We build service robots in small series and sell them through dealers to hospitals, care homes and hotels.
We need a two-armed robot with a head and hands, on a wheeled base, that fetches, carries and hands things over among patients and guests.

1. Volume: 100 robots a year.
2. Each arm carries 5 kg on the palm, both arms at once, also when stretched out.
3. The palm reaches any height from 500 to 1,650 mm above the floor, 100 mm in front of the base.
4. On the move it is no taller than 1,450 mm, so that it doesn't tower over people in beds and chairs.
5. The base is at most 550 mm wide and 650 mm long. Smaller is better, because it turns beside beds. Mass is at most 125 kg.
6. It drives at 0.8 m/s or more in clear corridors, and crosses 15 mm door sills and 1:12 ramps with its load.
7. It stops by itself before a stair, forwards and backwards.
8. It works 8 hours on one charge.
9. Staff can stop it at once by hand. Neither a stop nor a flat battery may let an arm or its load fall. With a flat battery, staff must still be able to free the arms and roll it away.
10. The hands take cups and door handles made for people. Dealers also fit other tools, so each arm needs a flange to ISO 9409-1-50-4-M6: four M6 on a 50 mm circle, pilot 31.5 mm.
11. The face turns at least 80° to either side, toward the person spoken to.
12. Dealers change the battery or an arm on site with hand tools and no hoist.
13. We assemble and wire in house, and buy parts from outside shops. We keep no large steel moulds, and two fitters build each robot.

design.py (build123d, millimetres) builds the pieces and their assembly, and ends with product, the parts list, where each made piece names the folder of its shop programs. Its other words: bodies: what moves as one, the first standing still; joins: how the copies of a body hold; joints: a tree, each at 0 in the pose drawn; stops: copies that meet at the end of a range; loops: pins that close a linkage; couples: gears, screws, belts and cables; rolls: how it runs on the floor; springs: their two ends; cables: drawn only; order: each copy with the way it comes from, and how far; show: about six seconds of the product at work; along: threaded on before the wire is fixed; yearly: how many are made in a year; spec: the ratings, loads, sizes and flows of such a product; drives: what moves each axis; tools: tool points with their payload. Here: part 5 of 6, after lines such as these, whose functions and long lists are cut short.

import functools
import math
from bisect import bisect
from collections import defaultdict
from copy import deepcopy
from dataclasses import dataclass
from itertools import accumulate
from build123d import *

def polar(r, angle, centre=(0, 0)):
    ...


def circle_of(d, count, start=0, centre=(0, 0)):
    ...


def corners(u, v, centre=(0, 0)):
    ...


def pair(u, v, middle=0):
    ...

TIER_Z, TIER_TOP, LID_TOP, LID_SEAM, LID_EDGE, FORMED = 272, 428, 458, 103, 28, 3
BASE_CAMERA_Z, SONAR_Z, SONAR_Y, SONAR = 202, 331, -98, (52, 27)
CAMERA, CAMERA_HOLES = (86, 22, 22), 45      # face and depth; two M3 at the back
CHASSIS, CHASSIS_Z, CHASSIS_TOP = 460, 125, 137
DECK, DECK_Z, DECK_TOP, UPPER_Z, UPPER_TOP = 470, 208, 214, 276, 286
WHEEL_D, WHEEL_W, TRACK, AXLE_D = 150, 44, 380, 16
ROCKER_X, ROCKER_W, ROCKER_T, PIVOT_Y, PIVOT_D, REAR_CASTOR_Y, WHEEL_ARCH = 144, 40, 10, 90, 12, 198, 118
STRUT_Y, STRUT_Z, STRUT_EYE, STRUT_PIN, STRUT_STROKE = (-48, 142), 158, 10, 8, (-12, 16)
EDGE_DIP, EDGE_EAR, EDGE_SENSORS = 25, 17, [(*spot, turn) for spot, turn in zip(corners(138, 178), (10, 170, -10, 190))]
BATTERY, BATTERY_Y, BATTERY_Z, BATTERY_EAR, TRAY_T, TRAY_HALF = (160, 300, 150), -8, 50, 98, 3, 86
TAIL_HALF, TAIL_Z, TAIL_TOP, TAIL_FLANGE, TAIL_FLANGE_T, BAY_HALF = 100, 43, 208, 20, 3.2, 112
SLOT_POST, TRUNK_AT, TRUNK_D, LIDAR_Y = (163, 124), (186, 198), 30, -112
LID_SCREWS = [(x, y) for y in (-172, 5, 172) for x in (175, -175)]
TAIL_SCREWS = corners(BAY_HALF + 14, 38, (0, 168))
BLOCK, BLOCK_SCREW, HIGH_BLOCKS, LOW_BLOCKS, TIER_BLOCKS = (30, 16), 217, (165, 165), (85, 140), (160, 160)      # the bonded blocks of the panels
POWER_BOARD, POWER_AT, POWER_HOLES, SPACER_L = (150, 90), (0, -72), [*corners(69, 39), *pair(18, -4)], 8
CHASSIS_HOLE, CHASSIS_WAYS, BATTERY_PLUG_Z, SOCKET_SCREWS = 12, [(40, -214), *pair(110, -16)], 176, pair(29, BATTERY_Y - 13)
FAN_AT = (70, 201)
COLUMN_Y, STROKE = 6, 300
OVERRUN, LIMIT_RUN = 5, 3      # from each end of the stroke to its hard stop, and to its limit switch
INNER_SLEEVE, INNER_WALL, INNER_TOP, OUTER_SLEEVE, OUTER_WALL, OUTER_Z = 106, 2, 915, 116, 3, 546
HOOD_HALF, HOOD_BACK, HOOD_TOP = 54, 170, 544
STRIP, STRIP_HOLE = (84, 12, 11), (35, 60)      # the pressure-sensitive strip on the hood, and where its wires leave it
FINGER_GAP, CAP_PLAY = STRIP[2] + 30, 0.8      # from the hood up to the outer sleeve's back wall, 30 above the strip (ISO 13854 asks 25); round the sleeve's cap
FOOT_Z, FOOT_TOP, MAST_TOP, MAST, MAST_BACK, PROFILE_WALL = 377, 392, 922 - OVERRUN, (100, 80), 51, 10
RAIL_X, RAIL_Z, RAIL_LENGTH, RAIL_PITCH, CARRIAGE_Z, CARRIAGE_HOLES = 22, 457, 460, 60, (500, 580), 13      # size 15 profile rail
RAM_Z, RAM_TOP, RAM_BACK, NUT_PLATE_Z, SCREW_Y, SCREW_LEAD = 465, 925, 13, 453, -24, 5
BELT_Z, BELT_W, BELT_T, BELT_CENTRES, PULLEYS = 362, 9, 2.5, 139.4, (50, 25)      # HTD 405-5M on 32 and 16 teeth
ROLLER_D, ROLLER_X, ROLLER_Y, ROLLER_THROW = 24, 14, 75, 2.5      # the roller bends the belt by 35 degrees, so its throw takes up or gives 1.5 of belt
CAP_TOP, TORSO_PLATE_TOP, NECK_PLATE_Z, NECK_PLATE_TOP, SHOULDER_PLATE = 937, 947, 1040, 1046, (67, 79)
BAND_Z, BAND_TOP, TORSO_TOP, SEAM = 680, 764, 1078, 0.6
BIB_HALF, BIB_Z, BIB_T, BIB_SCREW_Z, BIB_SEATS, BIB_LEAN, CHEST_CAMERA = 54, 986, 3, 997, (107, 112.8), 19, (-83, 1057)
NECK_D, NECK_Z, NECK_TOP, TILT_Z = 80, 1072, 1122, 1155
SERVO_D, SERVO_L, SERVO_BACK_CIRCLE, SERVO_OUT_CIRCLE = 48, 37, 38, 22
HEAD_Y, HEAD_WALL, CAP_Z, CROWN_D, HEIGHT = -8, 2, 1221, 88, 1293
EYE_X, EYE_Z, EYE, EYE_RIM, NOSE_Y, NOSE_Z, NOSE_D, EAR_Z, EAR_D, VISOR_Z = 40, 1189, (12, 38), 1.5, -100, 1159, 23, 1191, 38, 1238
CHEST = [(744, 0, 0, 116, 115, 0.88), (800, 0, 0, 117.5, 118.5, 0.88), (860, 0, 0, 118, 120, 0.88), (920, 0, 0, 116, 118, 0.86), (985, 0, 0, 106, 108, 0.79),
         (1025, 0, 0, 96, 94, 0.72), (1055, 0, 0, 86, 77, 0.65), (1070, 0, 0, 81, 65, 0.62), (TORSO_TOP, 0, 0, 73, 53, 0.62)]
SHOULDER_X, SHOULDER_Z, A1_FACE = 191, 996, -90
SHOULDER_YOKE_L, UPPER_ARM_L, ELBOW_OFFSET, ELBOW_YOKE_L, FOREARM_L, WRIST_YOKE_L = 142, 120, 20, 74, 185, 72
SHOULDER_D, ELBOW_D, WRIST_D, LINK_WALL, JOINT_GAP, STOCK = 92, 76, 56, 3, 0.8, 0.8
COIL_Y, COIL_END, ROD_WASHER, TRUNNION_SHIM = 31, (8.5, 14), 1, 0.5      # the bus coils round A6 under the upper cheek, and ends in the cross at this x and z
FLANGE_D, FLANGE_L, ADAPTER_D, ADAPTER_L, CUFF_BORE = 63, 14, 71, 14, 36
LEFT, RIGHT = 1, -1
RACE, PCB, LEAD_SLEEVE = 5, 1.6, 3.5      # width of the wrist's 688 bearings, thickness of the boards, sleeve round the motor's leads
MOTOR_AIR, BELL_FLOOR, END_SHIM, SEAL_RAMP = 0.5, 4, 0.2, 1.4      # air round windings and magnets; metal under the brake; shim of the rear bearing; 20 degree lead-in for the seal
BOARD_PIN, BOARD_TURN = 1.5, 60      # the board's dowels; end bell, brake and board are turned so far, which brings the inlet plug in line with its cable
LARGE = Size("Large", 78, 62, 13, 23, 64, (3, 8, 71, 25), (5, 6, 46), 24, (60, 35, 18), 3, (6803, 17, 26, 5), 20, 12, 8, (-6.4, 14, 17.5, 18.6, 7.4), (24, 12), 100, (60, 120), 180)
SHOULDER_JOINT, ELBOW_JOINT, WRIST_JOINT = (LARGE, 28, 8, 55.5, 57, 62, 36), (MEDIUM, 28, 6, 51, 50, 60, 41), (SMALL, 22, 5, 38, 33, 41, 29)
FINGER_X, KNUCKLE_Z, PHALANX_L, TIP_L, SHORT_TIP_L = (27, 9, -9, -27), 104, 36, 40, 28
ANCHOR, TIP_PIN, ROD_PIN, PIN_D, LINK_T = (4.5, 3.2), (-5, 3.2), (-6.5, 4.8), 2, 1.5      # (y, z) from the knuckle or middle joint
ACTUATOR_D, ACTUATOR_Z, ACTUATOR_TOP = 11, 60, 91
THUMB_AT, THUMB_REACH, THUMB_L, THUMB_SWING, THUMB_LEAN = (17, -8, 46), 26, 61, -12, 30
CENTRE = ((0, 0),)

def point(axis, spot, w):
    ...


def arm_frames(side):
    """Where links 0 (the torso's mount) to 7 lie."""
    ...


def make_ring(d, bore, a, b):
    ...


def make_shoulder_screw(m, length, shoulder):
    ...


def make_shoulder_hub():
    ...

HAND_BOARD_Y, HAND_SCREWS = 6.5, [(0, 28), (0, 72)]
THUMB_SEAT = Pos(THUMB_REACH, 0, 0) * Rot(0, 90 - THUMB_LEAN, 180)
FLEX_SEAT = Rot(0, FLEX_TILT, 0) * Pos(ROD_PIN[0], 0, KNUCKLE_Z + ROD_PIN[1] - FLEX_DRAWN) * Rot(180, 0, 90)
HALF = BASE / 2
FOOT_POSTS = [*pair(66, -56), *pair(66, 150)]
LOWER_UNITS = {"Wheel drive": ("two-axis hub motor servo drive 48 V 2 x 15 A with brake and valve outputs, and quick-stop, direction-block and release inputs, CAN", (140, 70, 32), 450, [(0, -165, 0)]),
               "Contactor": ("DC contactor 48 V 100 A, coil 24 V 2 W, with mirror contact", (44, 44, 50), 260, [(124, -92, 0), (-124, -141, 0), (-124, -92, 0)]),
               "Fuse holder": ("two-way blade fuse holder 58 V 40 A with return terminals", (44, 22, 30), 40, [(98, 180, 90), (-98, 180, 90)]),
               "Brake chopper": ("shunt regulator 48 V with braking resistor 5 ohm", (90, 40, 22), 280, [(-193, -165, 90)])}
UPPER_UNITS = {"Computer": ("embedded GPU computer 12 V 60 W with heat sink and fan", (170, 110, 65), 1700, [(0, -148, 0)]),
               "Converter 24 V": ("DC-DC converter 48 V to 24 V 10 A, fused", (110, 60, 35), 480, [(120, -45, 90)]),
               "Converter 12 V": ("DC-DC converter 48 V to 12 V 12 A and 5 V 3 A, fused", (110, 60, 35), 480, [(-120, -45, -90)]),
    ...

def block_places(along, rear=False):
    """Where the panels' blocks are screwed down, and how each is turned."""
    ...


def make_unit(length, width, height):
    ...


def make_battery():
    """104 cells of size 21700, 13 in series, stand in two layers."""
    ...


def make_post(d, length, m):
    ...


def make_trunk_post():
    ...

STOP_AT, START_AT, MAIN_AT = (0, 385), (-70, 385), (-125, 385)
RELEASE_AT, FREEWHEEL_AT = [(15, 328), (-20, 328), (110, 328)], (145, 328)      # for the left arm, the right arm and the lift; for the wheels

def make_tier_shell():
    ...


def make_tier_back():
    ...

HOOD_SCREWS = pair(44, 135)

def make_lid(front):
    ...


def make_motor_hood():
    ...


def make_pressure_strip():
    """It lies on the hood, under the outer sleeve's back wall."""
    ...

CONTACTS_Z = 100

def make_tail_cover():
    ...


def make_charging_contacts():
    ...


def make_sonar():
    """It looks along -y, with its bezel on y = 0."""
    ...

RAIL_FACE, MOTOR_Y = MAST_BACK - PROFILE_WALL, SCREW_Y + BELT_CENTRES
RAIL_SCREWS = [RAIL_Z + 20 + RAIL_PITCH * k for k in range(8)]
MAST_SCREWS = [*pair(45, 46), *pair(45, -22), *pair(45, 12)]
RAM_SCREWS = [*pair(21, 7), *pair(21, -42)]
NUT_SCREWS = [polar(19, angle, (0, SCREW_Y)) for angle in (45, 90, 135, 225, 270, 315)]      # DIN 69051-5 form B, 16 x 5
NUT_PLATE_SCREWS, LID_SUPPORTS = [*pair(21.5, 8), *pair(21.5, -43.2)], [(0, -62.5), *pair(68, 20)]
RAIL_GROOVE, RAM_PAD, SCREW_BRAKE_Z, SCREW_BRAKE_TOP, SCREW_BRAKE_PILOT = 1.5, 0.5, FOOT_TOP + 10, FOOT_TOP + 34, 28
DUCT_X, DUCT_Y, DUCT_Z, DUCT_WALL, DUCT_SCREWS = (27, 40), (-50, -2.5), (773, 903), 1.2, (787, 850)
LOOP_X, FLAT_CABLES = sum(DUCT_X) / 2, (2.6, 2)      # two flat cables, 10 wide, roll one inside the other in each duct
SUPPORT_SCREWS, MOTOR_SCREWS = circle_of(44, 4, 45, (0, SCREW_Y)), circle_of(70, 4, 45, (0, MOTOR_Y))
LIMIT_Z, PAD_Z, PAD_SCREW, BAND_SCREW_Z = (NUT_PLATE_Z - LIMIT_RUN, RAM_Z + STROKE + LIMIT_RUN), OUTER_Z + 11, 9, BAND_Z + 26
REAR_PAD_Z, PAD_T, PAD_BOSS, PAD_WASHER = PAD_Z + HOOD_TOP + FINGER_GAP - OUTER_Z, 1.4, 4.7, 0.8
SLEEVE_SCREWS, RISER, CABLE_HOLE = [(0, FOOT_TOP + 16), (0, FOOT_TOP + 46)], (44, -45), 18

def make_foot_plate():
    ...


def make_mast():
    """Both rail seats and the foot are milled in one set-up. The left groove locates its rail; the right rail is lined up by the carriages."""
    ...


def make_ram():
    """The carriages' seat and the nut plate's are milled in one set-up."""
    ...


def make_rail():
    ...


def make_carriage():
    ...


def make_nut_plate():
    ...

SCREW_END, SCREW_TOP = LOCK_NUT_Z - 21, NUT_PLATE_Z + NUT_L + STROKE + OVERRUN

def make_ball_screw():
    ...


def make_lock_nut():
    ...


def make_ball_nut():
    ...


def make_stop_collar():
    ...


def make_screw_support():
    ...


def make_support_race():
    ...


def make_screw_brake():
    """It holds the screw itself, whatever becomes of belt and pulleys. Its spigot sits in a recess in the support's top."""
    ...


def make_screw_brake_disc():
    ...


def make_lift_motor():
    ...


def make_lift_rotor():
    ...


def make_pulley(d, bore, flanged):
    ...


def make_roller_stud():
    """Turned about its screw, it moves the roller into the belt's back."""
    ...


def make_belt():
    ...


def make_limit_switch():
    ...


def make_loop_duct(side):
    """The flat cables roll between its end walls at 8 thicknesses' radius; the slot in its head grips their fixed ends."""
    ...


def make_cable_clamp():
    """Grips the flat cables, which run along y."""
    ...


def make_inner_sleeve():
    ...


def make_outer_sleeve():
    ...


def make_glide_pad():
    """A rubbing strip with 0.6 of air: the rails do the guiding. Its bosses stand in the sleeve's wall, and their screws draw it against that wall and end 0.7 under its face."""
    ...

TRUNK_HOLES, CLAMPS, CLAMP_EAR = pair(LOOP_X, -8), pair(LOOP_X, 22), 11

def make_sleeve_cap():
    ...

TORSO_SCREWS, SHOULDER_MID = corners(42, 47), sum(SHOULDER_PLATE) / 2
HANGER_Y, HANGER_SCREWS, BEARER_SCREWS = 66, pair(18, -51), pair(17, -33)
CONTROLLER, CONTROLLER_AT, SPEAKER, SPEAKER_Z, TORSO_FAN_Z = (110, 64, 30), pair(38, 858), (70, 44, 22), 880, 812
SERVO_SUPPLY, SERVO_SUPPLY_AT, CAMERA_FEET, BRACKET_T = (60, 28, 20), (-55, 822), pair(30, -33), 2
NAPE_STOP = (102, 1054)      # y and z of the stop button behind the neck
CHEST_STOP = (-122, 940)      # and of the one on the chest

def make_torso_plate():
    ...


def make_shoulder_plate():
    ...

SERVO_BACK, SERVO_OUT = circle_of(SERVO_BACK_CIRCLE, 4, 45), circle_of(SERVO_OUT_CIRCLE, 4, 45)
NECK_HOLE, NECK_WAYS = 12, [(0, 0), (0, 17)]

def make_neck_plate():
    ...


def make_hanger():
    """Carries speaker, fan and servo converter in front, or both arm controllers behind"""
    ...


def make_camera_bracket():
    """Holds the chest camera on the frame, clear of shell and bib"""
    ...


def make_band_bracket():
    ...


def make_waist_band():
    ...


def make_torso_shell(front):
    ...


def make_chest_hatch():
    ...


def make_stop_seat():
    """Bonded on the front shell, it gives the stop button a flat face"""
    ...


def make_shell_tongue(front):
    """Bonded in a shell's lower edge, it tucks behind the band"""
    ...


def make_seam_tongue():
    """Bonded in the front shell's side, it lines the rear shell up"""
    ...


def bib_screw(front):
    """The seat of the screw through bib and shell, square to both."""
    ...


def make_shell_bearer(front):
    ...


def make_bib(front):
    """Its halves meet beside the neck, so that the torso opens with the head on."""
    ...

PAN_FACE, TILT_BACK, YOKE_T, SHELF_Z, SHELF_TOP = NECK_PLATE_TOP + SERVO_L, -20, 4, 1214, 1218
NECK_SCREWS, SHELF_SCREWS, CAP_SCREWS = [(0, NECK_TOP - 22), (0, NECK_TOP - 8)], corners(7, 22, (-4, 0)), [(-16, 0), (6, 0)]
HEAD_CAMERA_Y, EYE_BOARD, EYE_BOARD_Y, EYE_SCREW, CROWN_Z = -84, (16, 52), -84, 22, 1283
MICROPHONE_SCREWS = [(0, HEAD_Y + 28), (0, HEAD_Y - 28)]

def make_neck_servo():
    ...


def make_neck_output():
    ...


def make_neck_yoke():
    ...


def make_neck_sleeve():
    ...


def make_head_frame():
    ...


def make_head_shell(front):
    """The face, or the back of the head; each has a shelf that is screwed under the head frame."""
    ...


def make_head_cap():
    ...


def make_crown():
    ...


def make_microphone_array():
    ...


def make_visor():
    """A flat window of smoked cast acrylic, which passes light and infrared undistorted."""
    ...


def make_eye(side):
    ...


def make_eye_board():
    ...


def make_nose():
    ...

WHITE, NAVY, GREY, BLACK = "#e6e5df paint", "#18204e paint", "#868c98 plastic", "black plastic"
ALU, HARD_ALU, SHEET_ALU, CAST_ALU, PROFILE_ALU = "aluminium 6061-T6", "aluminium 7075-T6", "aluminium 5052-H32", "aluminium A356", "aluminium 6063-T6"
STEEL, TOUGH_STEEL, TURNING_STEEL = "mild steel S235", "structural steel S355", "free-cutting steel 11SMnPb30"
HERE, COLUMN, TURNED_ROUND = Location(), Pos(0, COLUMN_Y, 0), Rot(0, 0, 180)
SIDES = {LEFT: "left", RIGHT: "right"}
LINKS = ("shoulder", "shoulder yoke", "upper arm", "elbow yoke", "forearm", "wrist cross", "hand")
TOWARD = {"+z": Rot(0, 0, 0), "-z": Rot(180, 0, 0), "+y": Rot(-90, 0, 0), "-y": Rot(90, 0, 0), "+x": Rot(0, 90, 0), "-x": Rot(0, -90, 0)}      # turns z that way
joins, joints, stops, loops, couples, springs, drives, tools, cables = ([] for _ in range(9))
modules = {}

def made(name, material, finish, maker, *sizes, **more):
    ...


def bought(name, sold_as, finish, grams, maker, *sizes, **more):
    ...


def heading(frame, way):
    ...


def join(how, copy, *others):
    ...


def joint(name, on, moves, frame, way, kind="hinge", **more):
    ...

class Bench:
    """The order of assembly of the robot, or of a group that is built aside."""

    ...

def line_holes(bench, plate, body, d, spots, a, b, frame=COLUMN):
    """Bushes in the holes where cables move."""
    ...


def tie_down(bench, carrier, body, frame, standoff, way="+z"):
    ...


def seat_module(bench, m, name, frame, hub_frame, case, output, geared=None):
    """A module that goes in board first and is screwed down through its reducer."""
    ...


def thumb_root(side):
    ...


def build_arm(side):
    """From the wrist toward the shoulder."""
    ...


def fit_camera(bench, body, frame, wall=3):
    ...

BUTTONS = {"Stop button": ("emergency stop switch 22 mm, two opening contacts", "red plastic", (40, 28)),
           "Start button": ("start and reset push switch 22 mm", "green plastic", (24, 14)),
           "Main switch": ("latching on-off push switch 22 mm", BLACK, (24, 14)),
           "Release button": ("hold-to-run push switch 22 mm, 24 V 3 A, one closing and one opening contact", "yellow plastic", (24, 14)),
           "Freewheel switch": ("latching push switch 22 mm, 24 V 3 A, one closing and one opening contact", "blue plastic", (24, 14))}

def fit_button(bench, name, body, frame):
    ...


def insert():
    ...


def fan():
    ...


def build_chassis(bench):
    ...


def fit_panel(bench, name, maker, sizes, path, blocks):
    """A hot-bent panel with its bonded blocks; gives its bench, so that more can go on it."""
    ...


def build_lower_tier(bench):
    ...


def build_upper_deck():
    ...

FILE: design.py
def build_lift():
    lift, foot, screw_axis, motor_axis = Bench("lift column"), Bench("lift foot"), COLUMN * Pos(0, SCREW_Y, 0), COLUMN * Pos(0, MOTOR_Y, 0)
    mast = lift.one(made("Mast", PROFILE_ALU, "aluminium", make_mast), "base", COLUMN)
    guide = "profile rail guide 15 x 460 with two carriages"
    for x in (RAIL_X, -RAIL_X):
        frame = COLUMN * Pos(x, RAIL_FACE, 0)
        _, lower, upper = lift.put([(bought("Rail", guide, "steel", 660, make_rail), "base"), *((bought("Carriage", guide, "steel", 180, make_carriage), "torso", Pos(0, 0, z)) for z in CARRIAGE_Z)], frame, "-y", 90)
        for covered in (False, True):
            lift.screws(4, 16, "base", frame, [(0, z) for z in RAIL_SCREWS if any(abs(z - c) < 36 for c in CARRIAGE_Z) == covered], -9.7, "-y", travel=40)
        lift.steps[-1]["aside"] = {lower: [0, 0, 20], upper: [0, 0, 55]}
    lift.put([(bought("Limit switch", "all-metal (factor 1) inductive limit switch, flush, side-sensing, range 3 mm, 24 V 0.2 W", BLACK, 6, make_limit_switch), "base", Pos(45, MAST_BACK - MAST[1], z)) for z in LIMIT_Z], COLUMN, "-y", 20)
    lift.screws(3, 12, "base", COLUMN, [(45, z + step) for z in LIMIT_Z for step in (-8, 8)], MAST_BACK - MAST[1] - 6, "-y")
    buffers = lift.put([(bought("Lift buffer", "FOOT 10x3", None, 0, make_ring, 10, 0, -3, 0), "base", Pos(x, y, MAST_TOP) * TOWARD["-z"]) for x, y in pair(45, 20)], COLUMN, "+z", 20)
    join("glue", mast, *buffers)
    lift.one(made("Ram", PROFILE_ALU, "aluminium", make_ram), "torso", COLUMN, "-y", 70)
    lift.screws(4, 14, "torso", COLUMN, [spot for z in CARRIAGE_Z for at in pair(RAIL_X, z) for spot in corners(CARRIAGE_HOLES, CARRIAGE_HOLES, at)], RAM_BACK - PROFILE_WALL, "-y")
    for side, word in SIDES.items():
        lift.one(made(f"{word.title()} loop duct", "PA12", BLACK, make_loop_duct, side), "base", COLUMN, "-y", 60)
        lift.screws(3, 10, "base", COLUMN, [(side * 45, z) for z in DUCT_SCREWS], MAST_BACK - MAST[1] - 4, "-y")
        tie_down(lift, mast, "base", COLUMN * Pos(side * (RISER[0] + 1), MAST_BACK - MAST[1], 805) * TOWARD["-y"], 16)
    lift.one(made("Nut plate", ALU, "aluminium", make_nut_plate), "torso", COLUMN, "-z", 90)
    lift.screws(5, 20, "torso", COLUMN, NUT_PLATE_SCREWS, NUT_PLATE_Z, "-z")
    unit = "ball screw 16 x 5 with flanged nut"
    screw, nut = lift.put([(bought("Ball screw", unit, "steel", 620, make_ball_screw), "lift screw"), (bought("Ball nut", unit, "steel", 170, make_ball_nut), "torso")], screw_axis, "-z", 420)
    lift.screws(5, 20, "torso", COLUMN, NUT_SCREWS, NUT_PLATE_Z - 10, "-z")
    collar = lift.many(made("Stop collar", TURNING_STEEL, "steel", make_stop_collar), "lift screw", screw_axis, CENTRE, SCREW_TOP, travel=160)[0]
    join("glue", screw, *lift.screws(6, 16, "lift screw", screw_axis, CENTRE, SCREW_TOP + 5))      # thread locker
    line_holes(foot, foot.one(made("Foot plate", ALU, "aluminium", make_foot_plate), "base", COLUMN), "base", CABLE_HOLE, pair(*RISER), FOOT_Z, FOOT_TOP)
    unit = "ball screw support FK12 with paired angular contact bearings"
    _, race = foot.put([(bought("Screw support", unit, "blackened steel", 200, make_screw_support), "base"), (bought("Screw support race", unit, "steel", 50, make_support_race), "lift screw")], screw_axis, "+z", 30)
    unit = "spring-applied brake 44 mm, 1 Nm, opened at 24 V and held open at half that with 1.5 W"
    _, disc = foot.put([(bought("Screw brake", unit, "blackened steel", 240, make_screw_brake), "base"), (bought("Screw brake disc", unit, "steel", 30, make_screw_brake_disc), "lift screw")], screw_axis, "+z", 30)
    foot.screws(4, 45, "base", COLUMN, SUPPORT_SCREWS, SCREW_BRAKE_TOP)
    foot.many(made("Lid support", ALU, "aluminium", make_post, 12, LID_TOP - FORMED - FOOT_TOP, 4), "base", COLUMN, LID_SUPPORTS, FOOT_TOP)
    foot.screws(4, 20, "base", COLUMN, LID_SUPPORTS, FOOT_Z, "-z")
    lift.take(foot, way="-z", travel=120)
    join("press", screw, race)
    join("glue", screw, disc)      # retaining compound keeps the flat from fretting
    lift.one(bought("Lock nut", "square bearing lock nut M12x1 with set piece", "blackened steel", 14, make_lock_nut), "lift screw", screw_axis, "-z", 40)
    lift.screws(6, 30, "base", COLUMN, MAST_SCREWS, FOOT_Z, "-z")
    lift.one(made("Inner sleeve", PROFILE_ALU, "#a9a9ae paint", make_inner_sleeve), "base", COLUMN, travel=560)
    lift.screws(4, 10, "base", COLUMN, SLEEVE_SCREWS, INNER_SLEEVE / 2, "+y", "ISO7380")
    unit = "servo motor 60 mm, 48 V 200 W, 0.64 Nm, with brake and absolute encoder"

    def fit_pulley(bench, name, d, bore, flanged, body, frame, way):
        sold_as = f"toothed pulley HTD 5M, {round(d * 0.64)} teeth, bore {bore}" + ", two flanges" * flanged
        pulley = bench.one(bought(name, sold_as, "aluminium", round(d * d / 36), make_pulley, d, bore, flanged), body, frame, way, 40)
        bench.screws(4, 6, body, frame, [(0, -11)], -10.5, "-y", "ISO4026")
        return pulley

    servo, level = Bench("lift motor with pulley"), Pos(0, 0, BELT_Z)
    motor = servo.put([(bought("Lift motor", unit, "black paint", 1150, make_lift_motor), "base"), (bought("Lift motor shaft", unit, "steel", 250, make_lift_rotor), "lift rotor")], motor_axis, "+z", 70)
    small = fit_pulley(servo, "Motor pulley", PULLEYS[1], 11, True, "lift rotor", motor_axis * level * Rot(0, 180, 0), "+z")
    lift.take(servo, travel=70)
    lift.screws(5, 16, "base", COLUMN, MOTOR_SCREWS, FOOT_TOP + 7)
    belt = lift.one(bought("Lift belt", f"toothed belt HTD 405-5M-{BELT_W}", "black rubber", 15, make_belt, material="rubber"), "base", screw_axis * level)
    lift.steps[-1] = {"put": [belt], "in_place": "wound"}      # the slack belt is looped over the motor pulley's flange
    large = fit_pulley(lift, "Screw pulley", PULLEYS[0], 10, False, "lift screw", screw_axis * level, "-z")
    lift.many(bought("Pulley washer", "large washer ISO 7093 M4", "zinc steel", 1, make_ring, 12, 4.3, 0, 1), "lift screw", screw_axis, CENTRE, SCREW_END, "-z", 20)
    lift.screws(4, 10, "lift screw", screw_axis, CENTRE, SCREW_END - 1, "-z")
    unit, roller = f"eccentric tension roller {ROLLER_D} x 11 with ball bearing", COLUMN * Pos(ROLLER_X, ROLLER_Y, BELT_Z)
    lift.put([(bought("Tension roller stud", unit, "steel", 35, make_roller_stud), "base"), (bought("Tension roller", unit, "steel", 22, make_ring, ROLLER_D, 15.1, -5.5, 5.5), "tension roller")], roller, "-z", 40)
    lift.screws(6, 30, "base", roller, [(0, ROLLER_THROW)], -7, "-z")
    joint("tension roller", "base", "tension roller", roller, "+z")
    outer = Bench("outer sleeve with pads")
    outer.one(made("Outer sleeve", PROFILE_ALU, "#c4c3c0 paint", make_outer_sleeve), "torso", COLUMN)
    for turn in range(0, 360, 90):
        frame, z = COLUMN * Rot(0, 0, turn), REAR_PAD_Z if turn == 180 else PAD_Z
        pad = outer.one(made("Glide pad", "PA12", "white plastic", make_glide_pad), "torso", frame * Pos(0, OUTER_WALL - OUTER_SLEEVE / 2, z) * TOWARD["+y"])
        outer.steps[-1] = {"put": [pad], "path": [[5 * v for v in heading(frame, "+y")], [0, 0, -60]]}
        washer = bought("Pad washer", f"washer 6.5 x 2.3 x {PAD_WASHER}", "zinc steel", 0.2, make_ring, 6.5, 2.3, 0, PAD_WASHER)
        outer.many(washer, "torso", frame, pair(PAD_SCREW, z), -OUTER_SLEEVE / 2, "-y", 10)
        outer.screws(2.2, 4.5, "torso", frame, pair(PAD_SCREW, z), -OUTER_SLEEVE / 2 - PAD_WASHER, "-y", "TAPPING")
    lift.take(outer, travel=420)
    cap = lift.one(made("Sleeve cap", ALU, "aluminium", make_sleeve_cap), "torso", COLUMN)
    line_holes(lift, cap, "torso", CABLE_HOLE, TRUNK_HOLES, RAM_TOP, CAP_TOP)
    lift.screws(6, 16, "torso", COLUMN, RAM_SCREWS, CAP_TOP - 6.5)
    hanger = bought("Sleeve screw", "low head shoulder screw 5 x 4, M4", "blackened steel", 2, make_shoulder_screw, 4, 7, 4)      # the sleeve hangs on their shoulders, whatever its bore
    for side, way in ((1, "+x"), (-1, "-x")):
        lift.many(hanger, "torso", COLUMN, pair(35, RAM_TOP + 5), side * (OUTER_SLEEVE / 2 - OUTER_WALL - CAP_PLAY), way, 15)
    joint("lift", "base", "torso", COLUMN * Pos(RAIL_X, RAIL_FACE - 8, CARRIAGE_Z[0]), "+z", "slide", range=[-OVERRUN, STROKE + OVERRUN])
    joint("lift screw", "base", "lift screw", screw_axis * Pos(0, 0, FOOT_TOP), "+z")
    joint("lift rotor", "base", "lift rotor", motor_axis * Pos(0, 0, FOOT_TOP), "+z")
    stops.extend({"joint": "lift", "at": at, "between": between} for at, between in ((-OVERRUN, [cap, buffers[0]]), (STROKE + OVERRUN, [nut, collar])))
    couples.append({"follows": "lift screw", "drive": "lift", "ratio": -360 / SCREW_LEAD, "between": [screw, nut], "unit": True})
    couples.append({"follows": "lift rotor", "drive": "lift screw", "between": [small, large], "belt": belt})
    drives.append({"joint": "lift", "by": motor, "rated": 1000, "peak": 3000, "speed": 100, "brake": True})
    return lift


def fit_neck_servo(bench, case, output, frame, name):
    servo = "hollow geared servo module 48 mm, 50:1, 3 Nm, 24 V 15 W, absolute encoder, CAN"
    unit = bench.put([(bought("Neck servo", servo, "black paint", 190, make_neck_servo), case), (bought("Neck servo output", servo, "steel", 50, make_neck_output), output)], frame, "+z", 45)
    drives.append({"joint": name, "by": unit, "rated": 3, "peak": 6, "speed": 120})


def build_torso_frame():
    frame, neck = Bench("torso frame"), Bench("neck plate with servo")
    plate = frame.one(made("Torso plate", ALU, "aluminium", make_torso_plate), "torso", COLUMN)
    line_holes(frame, plate, "torso", CABLE_HOLE, TRUNK_HOLES, CAP_TOP, TORSO_PLATE_TOP)
    frame.many(bought("Cable clamp", "screw-down flat cable clamp 10 x 5", BLACK, 2, make_cable_clamp, material="PA6"), "torso", COLUMN, CLAMPS, TORSO_PLATE_TOP)
    frame.screws(3, 8, "torso", COLUMN, [spot for x, y in CLAMPS for spot in pair(CLAMP_EAR, y, x)], TORSO_PLATE_TOP + 2.5)
    frame.put([(made("Shoulder plate", ALU, "aluminium", make_shoulder_plate), "torso", turn) for turn in (HERE, TURNED_ROUND)], COLUMN, "+z", 30)
    frame.screws(6, 25, "torso", COLUMN, corners(SHOULDER_MID, 42), CAP_TOP, "-z")
    for side, word in SIDES.items():
        mount, hub = (f * Pos(0, 0, A1_FACE) for f in arm_frames(side)[:2])
        seat_module(frame, LARGE, f"{word} A1", mount, hub, "torso", f"{word} shoulder")
        frame.one(made("Shoulder hub", HARD_ALU, "aluminium", make_shoulder_hub), f"{word} shoulder", hub, travel=20)
        frame.screws(5, 16, f"{word} shoulder", hub, LARGE.output_holes, 8)
    line_holes(neck, neck.one(made("Neck plate", ALU, "aluminium", make_neck_plate), "torso", COLUMN), "torso", NECK_HOLE, NECK_WAYS, NECK_PLATE_Z, NECK_PLATE_TOP)
    fit_neck_servo(neck, "torso", "neck", COLUMN * Pos(0, 0, NECK_PLATE_TOP), "neck pan")
    neck.screws(3, 12, "torso", COLUMN, SERVO_BACK, NECK_PLATE_Z, "-z")
    frame.take(neck, travel=20)
    frame.screws(4, 12, "torso", COLUMN, corners(SHOULDER_MID, 31), NECK_PLATE_TOP, standard="ISO7380")
    return frame


def build_torso(bench):
    faces = ((True, "Front", COLUMN), (False, "Rear", COLUMN * TURNED_ROUND))
    bench.one(made("Waist band", "ABS", "#18204e plastic", make_waist_band), "torso", COLUMN, travel=280)
    for _, _, frame in faces:
        bench.one(made("Band bracket", SHEET_ALU, "aluminium", make_band_bracket), "torso", frame, travel=100)
        bench.screws(3, 6, "torso", frame, pair(20, BAND_SCREW_Z), OUTER_SLEEVE / 2 + 3, "+x")
    bench.screws(3, 6, "torso", COLUMN, corners(77, 20), BAND_Z, "-z", "ISO7380")
    bench.take(build_torso_frame(), travel=30)
    bench.screws(6, 20, "torso", COLUMN, TORSO_SCREWS, TORSO_PLATE_TOP)
    for front, word, frame in faces:
        rack, wall = Bench(f"{word.lower()} hanger with its units"), -HANGER_Y - 2
        rack.one(made("Hanger", SHEET_ALU, "aluminium", make_hanger), "torso", frame)
        if front:
            rack.many(bought("Speaker", "enclosed speaker with amplifier, USB, 5 V 3 W", BLACK, 120, make_unit, *SPEAKER), "torso", frame, [(0, SPEAKER_Z)], wall, "-y")
            rack.screws(4, 8, "torso", frame, pair(SPEAKER[0] / 2 + 6, SPEAKER_Z), wall - 3, "-y")
            rack.many(fan(), "torso", frame, [(0, TORSO_FAN_Z)], wall, "-y")
            rack.screws(4, 20, "torso", frame, pair(25, TORSO_FAN_Z + 25), wall - 15, "-y")
            box = frame * Pos(point("y", SERVO_SUPPLY_AT, wall)) * TOWARD["-y"] * Rot(0, 0, 90)
            rack.one(bought("Servo converter", "DC-DC converter 48 V to 24 V 6 A, current limited", "dark grey paint", 90, make_unit, *SERVO_SUPPLY), "torso", box)
            rack.screws(4, 8, "torso", box, pair(SERVO_SUPPLY[0] / 2 + 6, 0), 3)
        for x, z in CONTROLLER_AT * (not front):
            box = frame * Pos(x, wall, z) * TOWARD["-y"] * Rot(0, 0, 90)
            rack.one(bought("Arm controller", "real-time arm controller 24 V 8 W with electronically fused 48 V 20 A, servo and brake-release feed-throughs, CAN, USB hub, fan output, Ethernet", "dark grey paint", 380, make_unit, *CONTROLLER), "torso", box)
            rack.screws(4, 8, "torso", box, pair(CONTROLLER[0] / 2 + 6, 0), 3)
        bench.take(rack, frame, "-y", 60)
        bench.screws(4, 10, "torso", frame, HANGER_SCREWS, TORSO_PLATE_TOP + 4)
        bearer = bench.one(made(f"{word} shell bearer", "PA12", "white plastic", make_shell_bearer, front), "torso", frame, "-y", 40)
        join("press", bearer, *bench.many(insert(), "torso", frame * bib_screw(front), CENTRE, -6, travel=15))
        bench.screws(3, 10, "torso", frame, BEARER_SCREWS, NECK_PLATE_TOP + 4)
    for side, word in SIDES.items():
        shoulder = arm_frames(side)[1]
        bench.take(build_arm(side), shoulder, "+z", 40)
        for angle in range(0, 360, 60):
            bench.screws(5, 16, f"{word} shoulder", shoulder * Rot(0, 0, angle), [(0, A1_FACE + 10)], SHOULDER_D / 2 - 0.4, "+x", "ISO10642")
    for front, word, frame in faces:
        half = Bench(f"{word.lower()} shell with tongue")
        shell = half.one(made(f"{word} torso shell", "ABS", "#e6e5df plastic", make_torso_shell, front), "torso", frame)
        join("glue", shell, half.one(made(f"{word} shell tongue", "PA12", "white plastic", make_shell_tongue, front), "torso", frame, "+y", 140))
        if front:
            join("glue", shell, half.one(made("Chest hatch", "PA12", WHITE, make_chest_hatch), "torso", frame, "+y", 140))
            join("glue", shell, half.one(made("Stop seat", "PA12", WHITE, make_stop_seat), "torso", frame, "-y", 30))
            fit_button(half, "Stop button", "torso", frame * Pos(0, *CHEST_STOP) * TURNED_ROUND)
            tongue = made("Seam tongue", "PA12", "white plastic", make_seam_tongue)
            join("glue", shell, *half.put([(tongue, "torso", Pos(0, 0, CHEST[2][0] - 5) * Rot(0, turn, 0)) for turn in (0, 180)], frame, "+y", 30))
        bench.take(half, path=[[0, 0, 8], [0, -150 if front else 150, 0]])
    for front, word, frame in faces:
        flap = made(f"{word} bib", "PA12", NAVY, make_bib, front)
        if front:
            eye = Bench("chest camera on its bracket")
            eye.one(made("Camera bracket", SHEET_ALU, "aluminium", make_camera_bracket), "torso", frame)
            fit_camera(eye, "torso", frame * Pos(0, *CHEST_CAMERA), BRACKET_T)
            bench.take(eye, travel=50)
            bench.screws(3, 8, "torso", frame, CAMERA_FEET, NECK_PLATE_TOP + BRACKET_T)
            bench.one(flap, "torso", frame, "-y", 140)
        else:
            collar = Bench("bib with stop button")
            collar.one(flap, "torso", frame)
            fit_button(collar, "Stop button", "torso", COLUMN * Pos(0, *NAPE_STOP))
            bench.take(collar, frame, "-y", 140)
        bench.screws(3, 10, "torso", frame * bib_screw(front), CENTRE, 0, standard="ISO7380")


def build_head(bench):
    tilt, face = COLUMN * Pos(TILT_BACK, 0, TILT_Z) * TOWARD["+x"], Bench("face with eyes")
    joint("neck pan", "torso", "neck", COLUMN * Pos(0, 0, PAN_FACE - 8), "+z", range=[-90, 90])
    joint("neck tilt", "neck", "head", tilt * Pos(0, 0, SERVO_L - 8), "+z", range=[-20, 35])
    line_holes(bench, bench.one(made("Neck yoke", TOUGH_STEEL, "black paint", make_neck_yoke), "neck", COLUMN), "neck", NECK_HOLE, CENTRE, PAN_FACE, PAN_FACE + YOKE_T)
    bench.screws(3, 10, "neck", COLUMN, SERVO_OUT, PAN_FACE + YOKE_T)
    fit_neck_servo(bench, "neck", "head", tilt, "neck tilt")
    bench.screws(3, 10, "neck", tilt, SERVO_BACK, -YOKE_T, "-z")
    bench.one(made("Neck sleeve", "PA12", WHITE, make_neck_sleeve), "neck", COLUMN, travel=120)
    bench.screws(3, 8, "neck", COLUMN, NECK_SCREWS, TILT_BACK - 8, "-x")
    bench.one(made("Head frame", TOUGH_STEEL, "black paint", make_head_frame), "head", COLUMN, "+x")
    bench.screws(3, 8, "head", tilt, SERVO_OUT, SERVO_L + 3)
    shell = face.one(made("Face", "PA12", WHITE, make_head_shell, True, inside=BLACK), "head", COLUMN)
    for side, word in SIDES.items():
        join("glue", shell, face.one(made(f"{word.title()} eye", "resin", "#4f86d0 plastic", make_eye, side), "head", COLUMN, "-y", 20))      # translucent, and lit from behind
    face.put([(made("Eye board", "FR4", "green plastic", make_eye_board), "head", Pos(x, EYE_BOARD_Y, z) * TOWARD["-y"]) for x, z in pair(EYE_X, EYE_Z)], COLUMN, "+y", 90)
    face.screws(2.2, 6.5, "head", COLUMN, corners(EYE_X, EYE_SCREW, (0, EYE_Z)), EYE_BOARD_Y, "+y", "TAPPING")
    face.one(made("Nose", "PA12", "#c62828 paint", make_nose), "head", COLUMN * Pos(0, NOSE_Y, NOSE_Z), "-y", 20)
    face.screws(2.9, 13, "head", COLUMN, [(0, NOSE_Z)], NOSE_Y + 11, "+y", "TAPPING")
    fit_camera(face, "head", COLUMN * Pos(0, HEAD_CAMERA_Y, VISOR_Z))
    bench.take(face, way="-y")
    bench.one(made("Rear head shell", "PA12", WHITE, make_head_shell, False, inside=BLACK), "head", COLUMN, "+y", 100)
    bench.screws(2.9, 9.5, "head", COLUMN, SHELF_SCREWS, CAP_Z, standard="TAPPING")
    hat = Bench("cap with visor")
    cap = hat.one(made("Head cap", "PA12", NAVY, make_head_cap), "head", COLUMN)
    join("glue", cap, hat.one(made("Visor", "acrylic", "#1c1c20 clear", make_visor), "head", COLUMN, "-y", 20))
    bench.take(hat, travel=50)
    bench.screws(3, 6, "head", COLUMN, CAP_SCREWS, CAP_Z + 3)
    bench.one(bought("Microphone array", "four-microphone array, USB, 5 V 1 W", "green plastic", 15, make_microphone_array), "head", COLUMN * Pos(0, HEAD_Y, CROWN_Z - 7), travel=20)
    bench.screws(2.2, 6.5, "head", COLUMN, MICROPHONE_SCREWS, CROWN_Z - 7 + PCB, standard="TAPPING")
    join("snap", bench.one(made("Crown", "PA12", NAVY, make_crown), "head", COLUMN * Pos(0, HEAD_Y, CROWN_Z), travel=20), cap)


def close_base(bench):
    bench.one(bought("Battery", "lithium battery pack 48 V 40 Ah with protection board, thermistor, on-off input and 60 A fuse", "blue plastic", 12000, make_battery), "base", way="+y", travel=270)
    bench.screws(5, 12, "base", HERE, pair(BATTERY_EAR, (CHASSIS_Z + CHASSIS_TOP) / 2), CHASSIS / 2 + 3, "+y")
    tail = Bench("tail with contacts")
    cover = tail.one(made("Tail cover", "ABS", "#e2e1db plastic", make_tail_cover), "base")
    join("snap", tail.one(bought("Charging contacts", "snap-in two-pole charging contact block 60 V 15 A", "brass", 60, make_charging_contacts), "base", way="+y", travel=20), cover)
    bench.take(tail, way="+y", travel=70)
    bench.screws(3, 6, "base", HERE, TAIL_SCREWS, HALF + TAIL_FLANGE_T, "+y", "ISO7380")
    blocks = block_places(TIER_BLOCKS, True)
    group, shell = fit_panel(bench, "Tier shell", make_tier_shell, (), [[0, 0, 1], [0, -460, 0]], [(b, UPPER_TOP) for b in blocks if b[2] != 180])
    for x, y, turn in ((0, -HALF, 0), (HALF, SONAR_Y, 90), (-HALF, SONAR_Y, -90)):
        join("snap", group.one(bought("Sonar", "twin ultrasonic sensor in a snap-in bezel, 5 V 0.1 W", BLACK, 18, make_sonar), "base", Pos(x, y, SONAR_Z) * Rot(0, 0, turn), "-y", 30), shell)
    group, _ = fit_panel(bench, "Tier back", make_tier_back, (), [[0, 0, 1], [0, 140, 0]], [(b, UPPER_TOP) for b in blocks if b[2] == 180])
    for name, (x, z) in (*zip(BUTTONS, (STOP_AT, START_AT, MAIN_AT)), *(("Release button", spot) for spot in RELEASE_AT), ("Freewheel switch", FREEWHEEL_AT)):
        fit_button(group, name, "base", Pos(x, HALF, z))
    bench.screws(4, 25, "base", HERE, [b[:2] for b in blocks], UPPER_TOP + BLOCK[1], travel=200)
    bench.one(made("Front lid", "ABS", "#18204e plastic", make_lid, True), "base", way="-y", travel=360)
    lid = Bench("rear lid with hood")
    lid.one(made("Rear lid", "ABS", "#18204e plastic", make_lid, False), "base")
    hood = lid.one(made("Motor hood", "PA12", NAVY, make_motor_hood), "base", COLUMN)
    strip = bought("Pressure strip", "self-adhesive pressure-sensitive edge 84 x 12 x 11 with end resistor, yields 4 more after it switches", "black rubber", 12, make_pressure_strip, material="rubber")
    join("glue", hood, lid.one(strip, "base", COLUMN, travel=20))
    lid.screws(2.9, 9.5, "base", COLUMN, HOOD_SCREWS, LID_TOP - FORMED, "-z", "TAPPING")
    bench.take(lid, way="+y", travel=200)
    bench.screws(4, 10, "base", HERE, LID_SCREWS, LID_TOP, standard="ISO7380")


def build_robot():
    robot, chassis = Bench(), Bench("chassis")
    build_chassis(chassis)
    robot.take(chassis)
    build_lower_tier(robot)
    robot.many(made("Trunk post", ALU, "black paint", make_trunk_post), "base", HERE, [TRUNK_AT], DECK_TOP, travel=80)
    robot.take(build_upper_deck(), travel=30)
    robot.screws(8, 25, "base", HERE, corners(*SLOT_POST), UPPER_TOP)
    robot.take(build_lift(), travel=130)
    robot.screws(8, 30, "base", COLUMN, FOOT_POSTS, FOOT_TOP)
    build_torso(robot)
    build_head(robot)
    close_base(robot)
    return robot


POWER, SIGNAL, DATA = "orange plastic", "grey plastic", "blue plastic"
# The arms' bus wires are threaded with their crimped contacts, which are then clicked into the keyed plugs.
BUS = ("red plastic", "black plastic", SIGNAL)      # supply, return and signal; in the arms the third is the CAN pair with the hand's 24 V core and the brakes' release line
TWIN = BUS[:2]
PHASES = ("yellow plastic", "green plastic", "blue plastic")
# Sockets and screw terminals of the power board, from its middle.
POWER_SOCKETS = {"battery": (16, 12), "battery return": (-2, 12), "charger": (-48, 32), "logic": (50, 32), "to contactors": (56, 2), "from contactors": (-56, 2), "wheels": (0, -32),
                 "upper drives": (52, -32), "upper return": (34, -32), "chopper": (-46, -32), "precharge": (-66, -22)}


def on(body, frame, *spots):
    return [(body, (frame * Pos(*spot)).position) for spot in spots]


def cable(d, finish, *runs):
    """Lays a cable through stations, with a bend of over three diameters at each corner. Two or three finishes give as many wires side by side."""
    names, spots = zip(*(station for run in runs for station in run))
    wires, spread = ((finish,), 0) if isinstance(finish, str) else (finish, 0.6 * d)
    ways = [(b - a).normalized() for a, b in zip(spots, spots[1:])]
    side, marks = Plane(spots[0], z_dir=ways[0]).x_dir, []
    for body, spot, before, after in zip(names, spots, [ways[0], *ways], [*ways, ways[-1]]):
        angle = before.get_angle(after)
        reach = max((3.15 * d + spread) * math.tan(math.radians(angle / 2)), 0.4 * (angle > 2))
        marks.append((body, spot - before * reach, before, side))
        if angle > 2:
            side = side.rotate(Axis((0, 0, 0), before.cross(after)), angle)
            marks.append((body, spot + after * reach, after, side))
    marks = [mark for mark, last in zip(marks, [None, *marks]) if not last or (mark[1] - last[1]).length > 0.6]
    for k, colour in enumerate(wires):
        through = [[body, [round(v, 2) for v in spot + side.rotate(Axis((0, 0, 0), way), 120 * k) * spread], [round(v, 4) for v in way]] for body, spot, way, side in marks]
        cables.append({"d": d, "finish": colour, "through": through})

def wire_arm(side):
    word, f = SIDES[side], arm_frames(side)
    link = ["torso", *(f"{word} {part}" for part in LINKS)]

    def plug(k, which, inward=False):
        """Out of the inlet (0) or outlet (1) along the board; inward, on round to the axis between the two."""
        m, frame, case, _ = modules[f"{word} A{k}"]
        _, mouth, middle, _, height = m.plug
        x, y = mouth + height + 0.5, middle * (1 - 2 * which)
        return on(case, frame, (mouth, y, m.plug_z), (x, y, m.plug_z), *[(x, 0, m.loop_z), (0, 0, m.loop_z)] * inward)

    def onward(k, which=1):
        """From the outlet through the hollow shaft."""
        _, frame, _, output = modules[f"{word} A{k}"]
        return plug(k, which, True) + on(output, frame, (0, 0, 2))

    def arriving(k):
        return onward(k, 0)[::-1]

    def beside(k, r, z):
        """Along the motor, in the gap round it, and over the board's edge to the inlet."""
        m, frame, case, _ = modules[f"{word} A{k}"]
        spot = math.sqrt(r ** 2 - m.plug[2] ** 2), m.plug[2]
        return on(case, frame, (*spot, z), (*spot, m.plug_z)) + plug(k, 0)[:1]

    for k in range(1, 8):
        m, frame, case, _ = modules[f"{word} A{k}"]
        for finish, spot, pad in zip(PHASES, circle_of(1.6, 3, -120, m.lead_way), m.phase_pads):
            cable(1.3, finish, on(case, frame, (*spot, m.brake_z + BELL_FLOOR + MOTOR_AIR), (*spot, m.brake_z - 1.5), (*pad, m.board_z + 1.2), (*pad, m.board_z)))
        for finish, pad in zip(BUS, m.brake_pads):
            cable(1, finish, on(case, frame, (*pad, m.back_z), (*pad, m.board_z)))
    x, z = side * CONTROLLER_AT[0][0], CONTROLLER_AT[0][1] + CONTROLLER[0] / 2
    cable(2, BUS, on("torso", COLUMN, (x - side * 17, 90, z), (x - side * 17, 90, 972)), plug(1, 0)[::-1])
    cable(2, BUS, onward(1), on(link[1], f[1], (0, 0, -70), (0, -6, -52)), beside(2, 35.4, -34.5))
    cable(2, BUS, onward(2), on(link[2], f[2], (0, 45, 0), (0, 45, 30), (0, 37, 68), (0, 0, 112)), arriving(3))
    cable(1.8, BUS, plug(3, 1), on(link[3], f[3], (10, -17, 79), (-ELBOW_OFFSET, -6, 79)), beside(4, 28, -34.5))
    cable(1.4, BUS, onward(4), on(link[4], f[4], (0, 42, 0), (8, 42, 24), (15, 35.5, 44), (18, 35.5, 56), (ELBOW_OFFSET, 0, 58)), arriving(5))
    # A service loop lets the A5 and A6 modules be plugged outside the forearm.
    cable(1.4, BUS, plug(5, 1), on(link[5], f[5], (21, -15, 61), (12, -23, 67), (-14, -23, 68), (-27, 0, 69), (-17, 23, 70), (-6, 31, 73), (-6, 35, 88)), plug(6, 1, True)[::-1])
    # A loose turn round the cross's upper boss opens to radius 20 and closes to 14 as A6 runs through its range.
    turn = [(side * x, COIL_Y, z) for x, z in (polar(20 - 0.8 * k, 45 * k - 40) for k in range(6))]
    m, frame, case, _ = modules[f"{word} A7"]
    cable(1.4, BUS, plug(6, 0), on(link[5], f[5], (0, COIL_Y, 133), (0, COIL_Y, 160)), on(link[5], f[5] * Pos(0, 0, FOREARM_L), *turn[:2]),
          on(link[6], f[6], *turn[2:], *((-side * COIL_END[0], y, -COIL_END[1]) for y in (COIL_Y, 15.5))),
          on(case, frame, *((*polar(21.7, 90 - BOARD_TURN + side * angle), z) for angle, z in ((40, -39), (20, -45)))), beside(7, 21.8, -49.5))
    cable(1.2, BUS, onward(7), on(link[7], f[7], (0, 31, 0), (0, 31, 20), (0, 27.8, 50), (0, 27.8, 61.5), (0, -3 * side, 61.5), (0, -3 * side, WRIST_YOKE_L + FLANGE_L / 2),
                                  (0, side * (FLANGE_D / 2 + 2), WRIST_YOKE_L + FLANGE_L / 2)))
    for finish, x, angle, pad in zip(TWIN, (1.3, -1.3), (120, 160), m.button_pads):
        tube = polar(2.4, angle)
        cable(0.5, finish, on(link[7], f[7], (x, WRIST_JOINT[3] + 3, -1), (x, 34, -1), (x, 27, -2.1)),
              on(case, frame, (*polar(2.6, angle - 55), m.stator_z), (*tube, m.board_z), (*tube, m.loop_z + 1), (*pad, m.loop_z + 1), (*pad, m.board_z - PCB)))

    hand, socket = f[7] * Pos(0, 0, WRIST_YOKE_L + FLANGE_L + ADAPTER_L), -ADAPTER_L - FLANGE_L / 2
    loop = [(0, 84, socket), (34, 84, -6), (24, 62, 17), (0, 48, 17)] if side == LEFT else [(0, -62, socket), (-26, -63, -19), (-45, -47, -14), (-57, -22, -7), (-58, 4, 1), (-49, 29, 9), (-28, 47, 16), (0, 48, 17)]
    cable(5, "white plastic", on(link[7], hand, (0, side * (FLANGE_D / 2 + 2), socket), *loop, (0, 15, 17)))
    cable(0.7, BUS, on(link[7], hand, (0, 15, 17), (0, 9, 17), (0, 9, 23), (6, 9, 24.5), (6, 9, 35)))
    for k, finger in enumerate(FINGER_X):
        pad = 3 - 2 * k
        cable(0.4, BUS, on(link[7], hand, (finger, ROD_PIN[0] + ACTUATOR_D / 2, 67), (finger, 0.8 + abs(pad) / 2, 67), (pad, 0.8 + abs(pad) / 2, 67), (pad, HAND_BOARD_Y, 67)))
    cable(0.4, BUS, on(link[7], hand, (-side * 13.7, -3, 33), (-side * 8, -3, 35), (-side * 2, -3, 35), (-side * 2, HAND_BOARD_Y, 35)))
    root, way = hand * thumb_root(side), -side * 4.9
    cable(0.4, BUS, on(f"{word} thumb", root * THUMB_SEAT * FLEX_SEAT, (way, 0, ACTUATOR_TOP), (way, 0, ACTUATOR_TOP + 6)),
          on(f"{word} thumb swing", root, (THUMB_REACH + 3, way, 6), (THUMB_REACH - 3, way, 6), (THUMB_REACH - 9, way, 0), (10, way, 0), (9, -side * 7.5, 0),
             (8, -side * 7.8, 10), (4, -side * 9.5, 10), (3, -side * 9.8, -9)),      # two bights give it 25 of slack
          on(link[7], hand, (-side * 15.5, 3, THUMB_AT[2] - 9), (-side * 15, 3, THUMB_AT[2]), (-side * 9, 2, THUMB_AT[2]), (-side * 2, 2, THUMB_AT[2]), (-side * 2, HAND_BOARD_Y, THUMB_AT[2])))


def terminal(name, along=0, copy=0):
    """A place on a unit's row of sockets."""
    _, size, _, spots = {**LOWER_UNITS, **UPPER_UNITS}[name]
    x, y, turn = spots[copy]
    return (*polar(along, turn, (x, y)), (CHASSIS_TOP if name in LOWER_UNITS else UPPER_TOP) + size[2] + 4)


def wire_base():
    def lay(d, finish, *spots):
        cable(d, finish, on("base", HERE, *spots))

    def level(z, *spots):
        return [(*spot[:2], z) for spot in spots]

    def over(d, finish, z, a, *via):
        lay(d, finish, a, *level(z, a, *via), via[-1])

    def trunk(k, d, finish, lower, z, *upper):
        """From the lower tier up the rear post."""
        post = polar(6.2, 45 * k, TRUNK_AT)
        lay(d, finish, *lower, (*post, lower[-1][2]), *level(z, post, *upper), upper[-1])

    board = {name: (POWER_AT[0] + x, POWER_AT[1] + y, CHASSIS_TOP + SPACER_L + PCB) for name, (x, y) in POWER_SOCKETS.items()}
    for name, finish in zip(("battery", "battery return"), BUS):
        lay(5, finish, *level(BATTERY_PLUG_Z, (board[name][0], BATTERY_Y - 18), board[name]), board[name])
    for side, name in ((1, "to contactors"), (-1, "from contactors")):
        lay(5, BUS[0], board[name], *level(176, board[name], (side * 88, -82), (side * 102, -82)))
    lay(5, BUS[0], *level(180, (102, -104), (80, -104), (40, -124), (-102, -124)))
    lay(5, BUS[0], *level(170, (-124, -119), (-124, -114)))
    lay(2, BUS[0], board["precharge"], *level(165, board["precharge"], (-90, -135), (-102, -135)))
    over(3, SIGNAL, 202, terminal("Contactor", -10), (60, -80), (-60, -80), terminal("Contactor", 10, 2))
    over(3, SIGNAL, 202, terminal("Contactor", 0), (60, -141), terminal("Contactor", 10, 1))
    over(2.5, SIGNAL, 200, terminal("Contactor", 16), terminal("Wheel drive", 45))
    over(5, POWER, 188, board["wheels"], (-92, -30), terminal("Fuse holder", -14, 1))
    over(5, POWER, 197, terminal("Fuse holder", -4, 1), (-100, 0), (-50, -110), terminal("Wheel drive", -20))
    over(4, POWER, 187, board["chopper"], (-78, -182), terminal("Brake chopper", -20))
    lay(4, POWER, board["charger"], *level(160, board["charger"], (-96, -25), (-96, 158)))
    start = terminal("Fuse holder", 12, 1)
    lay(4, POWER, start, *level(186, start, (-86, 225), (-86, 255)), (-86, 262, CONTACTS_Z), (-86, 306.5, CONTACTS_Z), (-39.8, 306.5, CONTACTS_Z))
    lay(4, POWER, board["logic"], *level(160, board["logic"], (96, -25), (96, 158)))
    for side, word in SIDES.items():
        start = terminal("Wheel drive", side * 55)
        cable(5, POWER, on("base", HERE, start, *level(196, start, (side * 90, -125), (side * 90, -55), (side * 110, -16)), (side * 110, -16, 118)),
              on(f"{word} axle", HERE, (side * 100, 0, 98), (side * 100, 0, WHEEL_D / 2), (side * (ROCKER_X - ROCKER_W / 2), 0, WHEEL_D / 2)))
        start = terminal("Wheel drive", side * 62)
        cable(1.2, TWIN, on("base", HERE, start, *level(180, start, (side * 86, -150)), *level(152, (side * 86, -135), (side * 86, -60), (side * 122, -40))),
              on(f"{word} strut", HERE, (side * 122, -12, STRUT_Z), (side * 122, 0, STRUT_Z)))
    start = terminal("Wheel drive", 35)
    lay(3, SIGNAL, start, *level(184, start, (40, -214)), (40, -214, 38), (20, -214, 38))

    for k, x, finish, start in ((0, 3.6, BUS[0], board["upper drives"]), (6, -3.6, BUS[1], board["upper return"])):
        trunk(k, 5, finish, [start, *level(187, start, (70 + x, -45 - x), (182 + x, 10 - x))], 360, terminal("Fuse block", 24 + x))
    start = terminal("Fuse holder")
    trunk(1, 4, POWER, [start, *level(190, start)], 400, (156, 180), (156, 20), terminal("Converter 24 V", 40))
    over(5, POWER, 345, terminal("Fuse block", 8), terminal("Lift drive", 32))
    over(3, SIGNAL, 415, terminal("Safety relay", 10), (-104, 190), (104, 190), terminal("Lift drive", 38))
    for (x, y, _), along, z, via in zip(EDGE_SENSORS, (-6, -18, -12, -24), (380, 368, 374, 362), ([(-110, -150)], [(-100, 186)], [], [])):
        over(2.5, SIGNAL, z, (x, y, UPPER_Z), *via, terminal("Safety relay", along))
    trunk(2, 3, SIGNAL, [terminal("Contactor", 10), *level(203, terminal("Contactor", 10), (180, 30))], 425, (-110, 196), terminal("Safety relay", 32))
    trunk(3, 4, DATA, [(0, LIDAR_Y, DECK_TOP), *level(199, (0, LIDAR_Y), (60, -35), (178, 40))], 345, terminal("Network switch", -35))
    trunk(4, 3, SIGNAL, [terminal("Wheel drive", 10), *level(203, terminal("Wheel drive", 10), (84, -30), (176, 50))], 410, (150, 176), (150, -110), terminal("Computer", 70))
    trunk(5, 3, DATA, [(0, CAMERA[2] - HALF - 2, BASE_CAMERA_Z), *level(BASE_CAMERA_Z, (0, -190), (170, -140), (184, 40))], 420, (146, 186), (146, -100), terminal("Computer", 55))

    over(4, POWER, 366, terminal("Converter 24 V", -25), (85, -88), (-85, -88), terminal("Converter 12 V", 25))
    over(4, POWER, 375, terminal("Converter 12 V", 42), terminal("Computer", -70))
    over(3, POWER, 365, terminal("Converter 12 V", -42), (-152, 30), (-152, 150), terminal("Network switch", 38))
    over(1.2, TWIN, 335, terminal("Converter 12 V", -30), (-30, 40), (-30, 170), (*FAN_AT, UPPER_TOP + 17))
    over(3, POWER, 405, terminal("Converter 24 V", -42), (-95, -80), terminal("Safety relay", -32))
    over(4, DATA, 385, terminal("Network switch", 20), (-100, -90), terminal("Computer", -50))
    over(3, SIGNAL, 385, terminal("Lift drive", -35), (100, 20), (100, -90), terminal("Computer", 40))
    start, end = terminal("Inertial sensor"), terminal("Computer", -25)
    lay(2.5, DATA, start, *level(325, start, (-25, -80)), *level(372, (-25, -80), end), end)
    for along, *spots in ((10, (0, 18 - HALF), (0, -209)), (25, (HALF - 18, SONAR_Y), (195, SONAR_Y)), (-38, (18 - HALF, SONAR_Y), (-195, SONAR_Y))):
        lay(2.5, SIGNAL, *level(SONAR_Z, *spots), *level(394, spots[1], terminal("Computer", along)), terminal("Computer", along))
    for (x, z), along, rise in (*zip(pair(4, STOP_AT[1], STOP_AT[0]), (24, 16), (22, 17)), (START_AT, 4, 12)):
        end = terminal("Safety relay", along)
        lay(1.5, TWIN, (x, HALF - 40, z), (x, 182, z), *level(z + rise, (-112, 182), end), end)
    for k, (x, z) in enumerate(sorted((*RELEASE_AT, FREEWHEEL_AT))):
        end = terminal("Release battery", 35 - 12 * k)
        lay(1.5, TWIN, (x, HALF - 40, z), (x, 192, z), *level(z + 5 * k + 26, (x, 176), (-150, 176), end), end)
    row, z, end = sorted(x for x, _ in (*RELEASE_AT, FREEWHEEL_AT)), FREEWHEEL_AT[1] - 7, terminal("Safety relay", 20)      # their opening contacts lie in series
    lay(1.5, TWIN, *level(z, (row[0] - 4, HALF - 40), (row[0] - 4, 190)), *level(376, (row[0] - 4, 190), end), end)
    for a, b in zip(row, row[1:]):
        lay(1.5, TWIN, *level(z, (a + 4, HALF - 40), (a + 4, 190), (b - 4, 190), (b - 4, HALF - 40)))
    over(4, SIGNAL, 392, terminal("Release battery", -30), terminal("Safety relay", -38))
    post, (x, z) = polar(6.2, 45 * 7, TRUNK_AT), MAIN_AT
    lay(1.5, TWIN, *level(BATTERY_PLUG_Z + 4, (22, BATTERY_Y - 13), (92, BATTERY_Y - 13), (176, 60), post), *level(435, post, (x, 188)), (x, 188, z), (x, HALF - 40, z))
    start, hole = terminal("Lift drive", -26), (RISER[0] - 5.5, COLUMN_Y + RISER[1] + 1)
    lay(1, TWIN, start, *level(356, start, (100, 0), hole), *level(SCREW_BRAKE_TOP - 8, hole, (30, COLUMN_Y + SCREW_Y), (22, COLUMN_Y + SCREW_Y)))
    for d, finish, along, z in ((5, POWER, 12, 425), (4, SIGNAL, -2, 440)):
        start = terminal("Lift drive", along)
        lay(d, finish, start, *level(z, start, (70, COLUMN_Y + MOTOR_Y), (30, COLUMN_Y + MOTOR_Y)))
    over(1.2, TWIN, 405, terminal("Lift drive", 22), (STRIP_HOLE[0], COLUMN_Y + STRIP_HOLE[1], HOOD_TOP))
    for k, z in enumerate(LIMIT_Z):
        start, (x, y) = terminal("Lift drive", -14 - 4 * k), (45 + 4 * k, COLUMN_Y + RISER[1] + 5.2 - 2 * k)
        lay(0.7, BUS, start, *level(350, start, (95, 20), (x, y)), (x, y, z - 36), (45, COLUMN_Y + MAST_BACK - MAST[1] - 3, z - 22), (45, COLUMN_Y + MAST_BACK - MAST[1] - 3, z - 12))


def wire_column():
    """In each duct a flat cable for that side's arm rolls round a thinner one: Ethernet on the left, 24 V with the stop circuit on the right."""
    feeds = {LEFT: [(POWER, terminal("Fuse block", -10), 342, [(160, 30), (104, -10)]), (DATA, terminal("Computer", -5), 366, [(30, -72)])],
             RIGHT: [(POWER, terminal("Fuse block", -24), 335, [(60, 34), (-45, 34)]), (SIGNAL, terminal("Safety relay", 38), 358, [(-90, 0)])]}
    front, back, top = DUCT_Y[0] + DUCT_WALL, DUCT_Y[1] - DUCT_WALL, DUCT_Z[1]
    for side, pairs in feeds.items():
        for d, inset, (finish, start, z, via) in zip(FLAT_CABLES, (FLAT_CABLES[0] / 2 + 0.1, FLAT_CABLES[0] + FLAT_CABLES[1] / 2 + 0.1), pairs):
            x, riser, r = side * LOOP_X, (side * (RISER[0] + 1), RISER[1] - 2.4 + inset), (back - front) / 2 - inset
            fold, bend, run = (side * (49.5 - inset), -36), top - STROKE / 2 - 18, TORSO_PLATE_TOP + 2.6 + inset
            loop = [(x, *polar(r / math.cos(math.pi / 16), 180 + 22.5 * (k + 0.5), ((front + back) / 2, bend))) for k in range(8)]
            cable(d, finish, on("base", HERE, start, *((*spot[:2], z) for spot in (start, *via))),
                  on("base", COLUMN, (*riser, z), (*riser, 860), (*fold, 895), (*fold, top + 13 - inset), (x, front + inset, top + 13 - inset), (x, front + inset, top - 14)),
                  on("torso", COLUMN, *loop, (x, back - inset, RAM_TOP), (x, back - inset, run), (x, 80 + inset, run), (x, 80 + inset, CONTROLLER_AT[0][1] + CONTROLLER[0] / 2)))
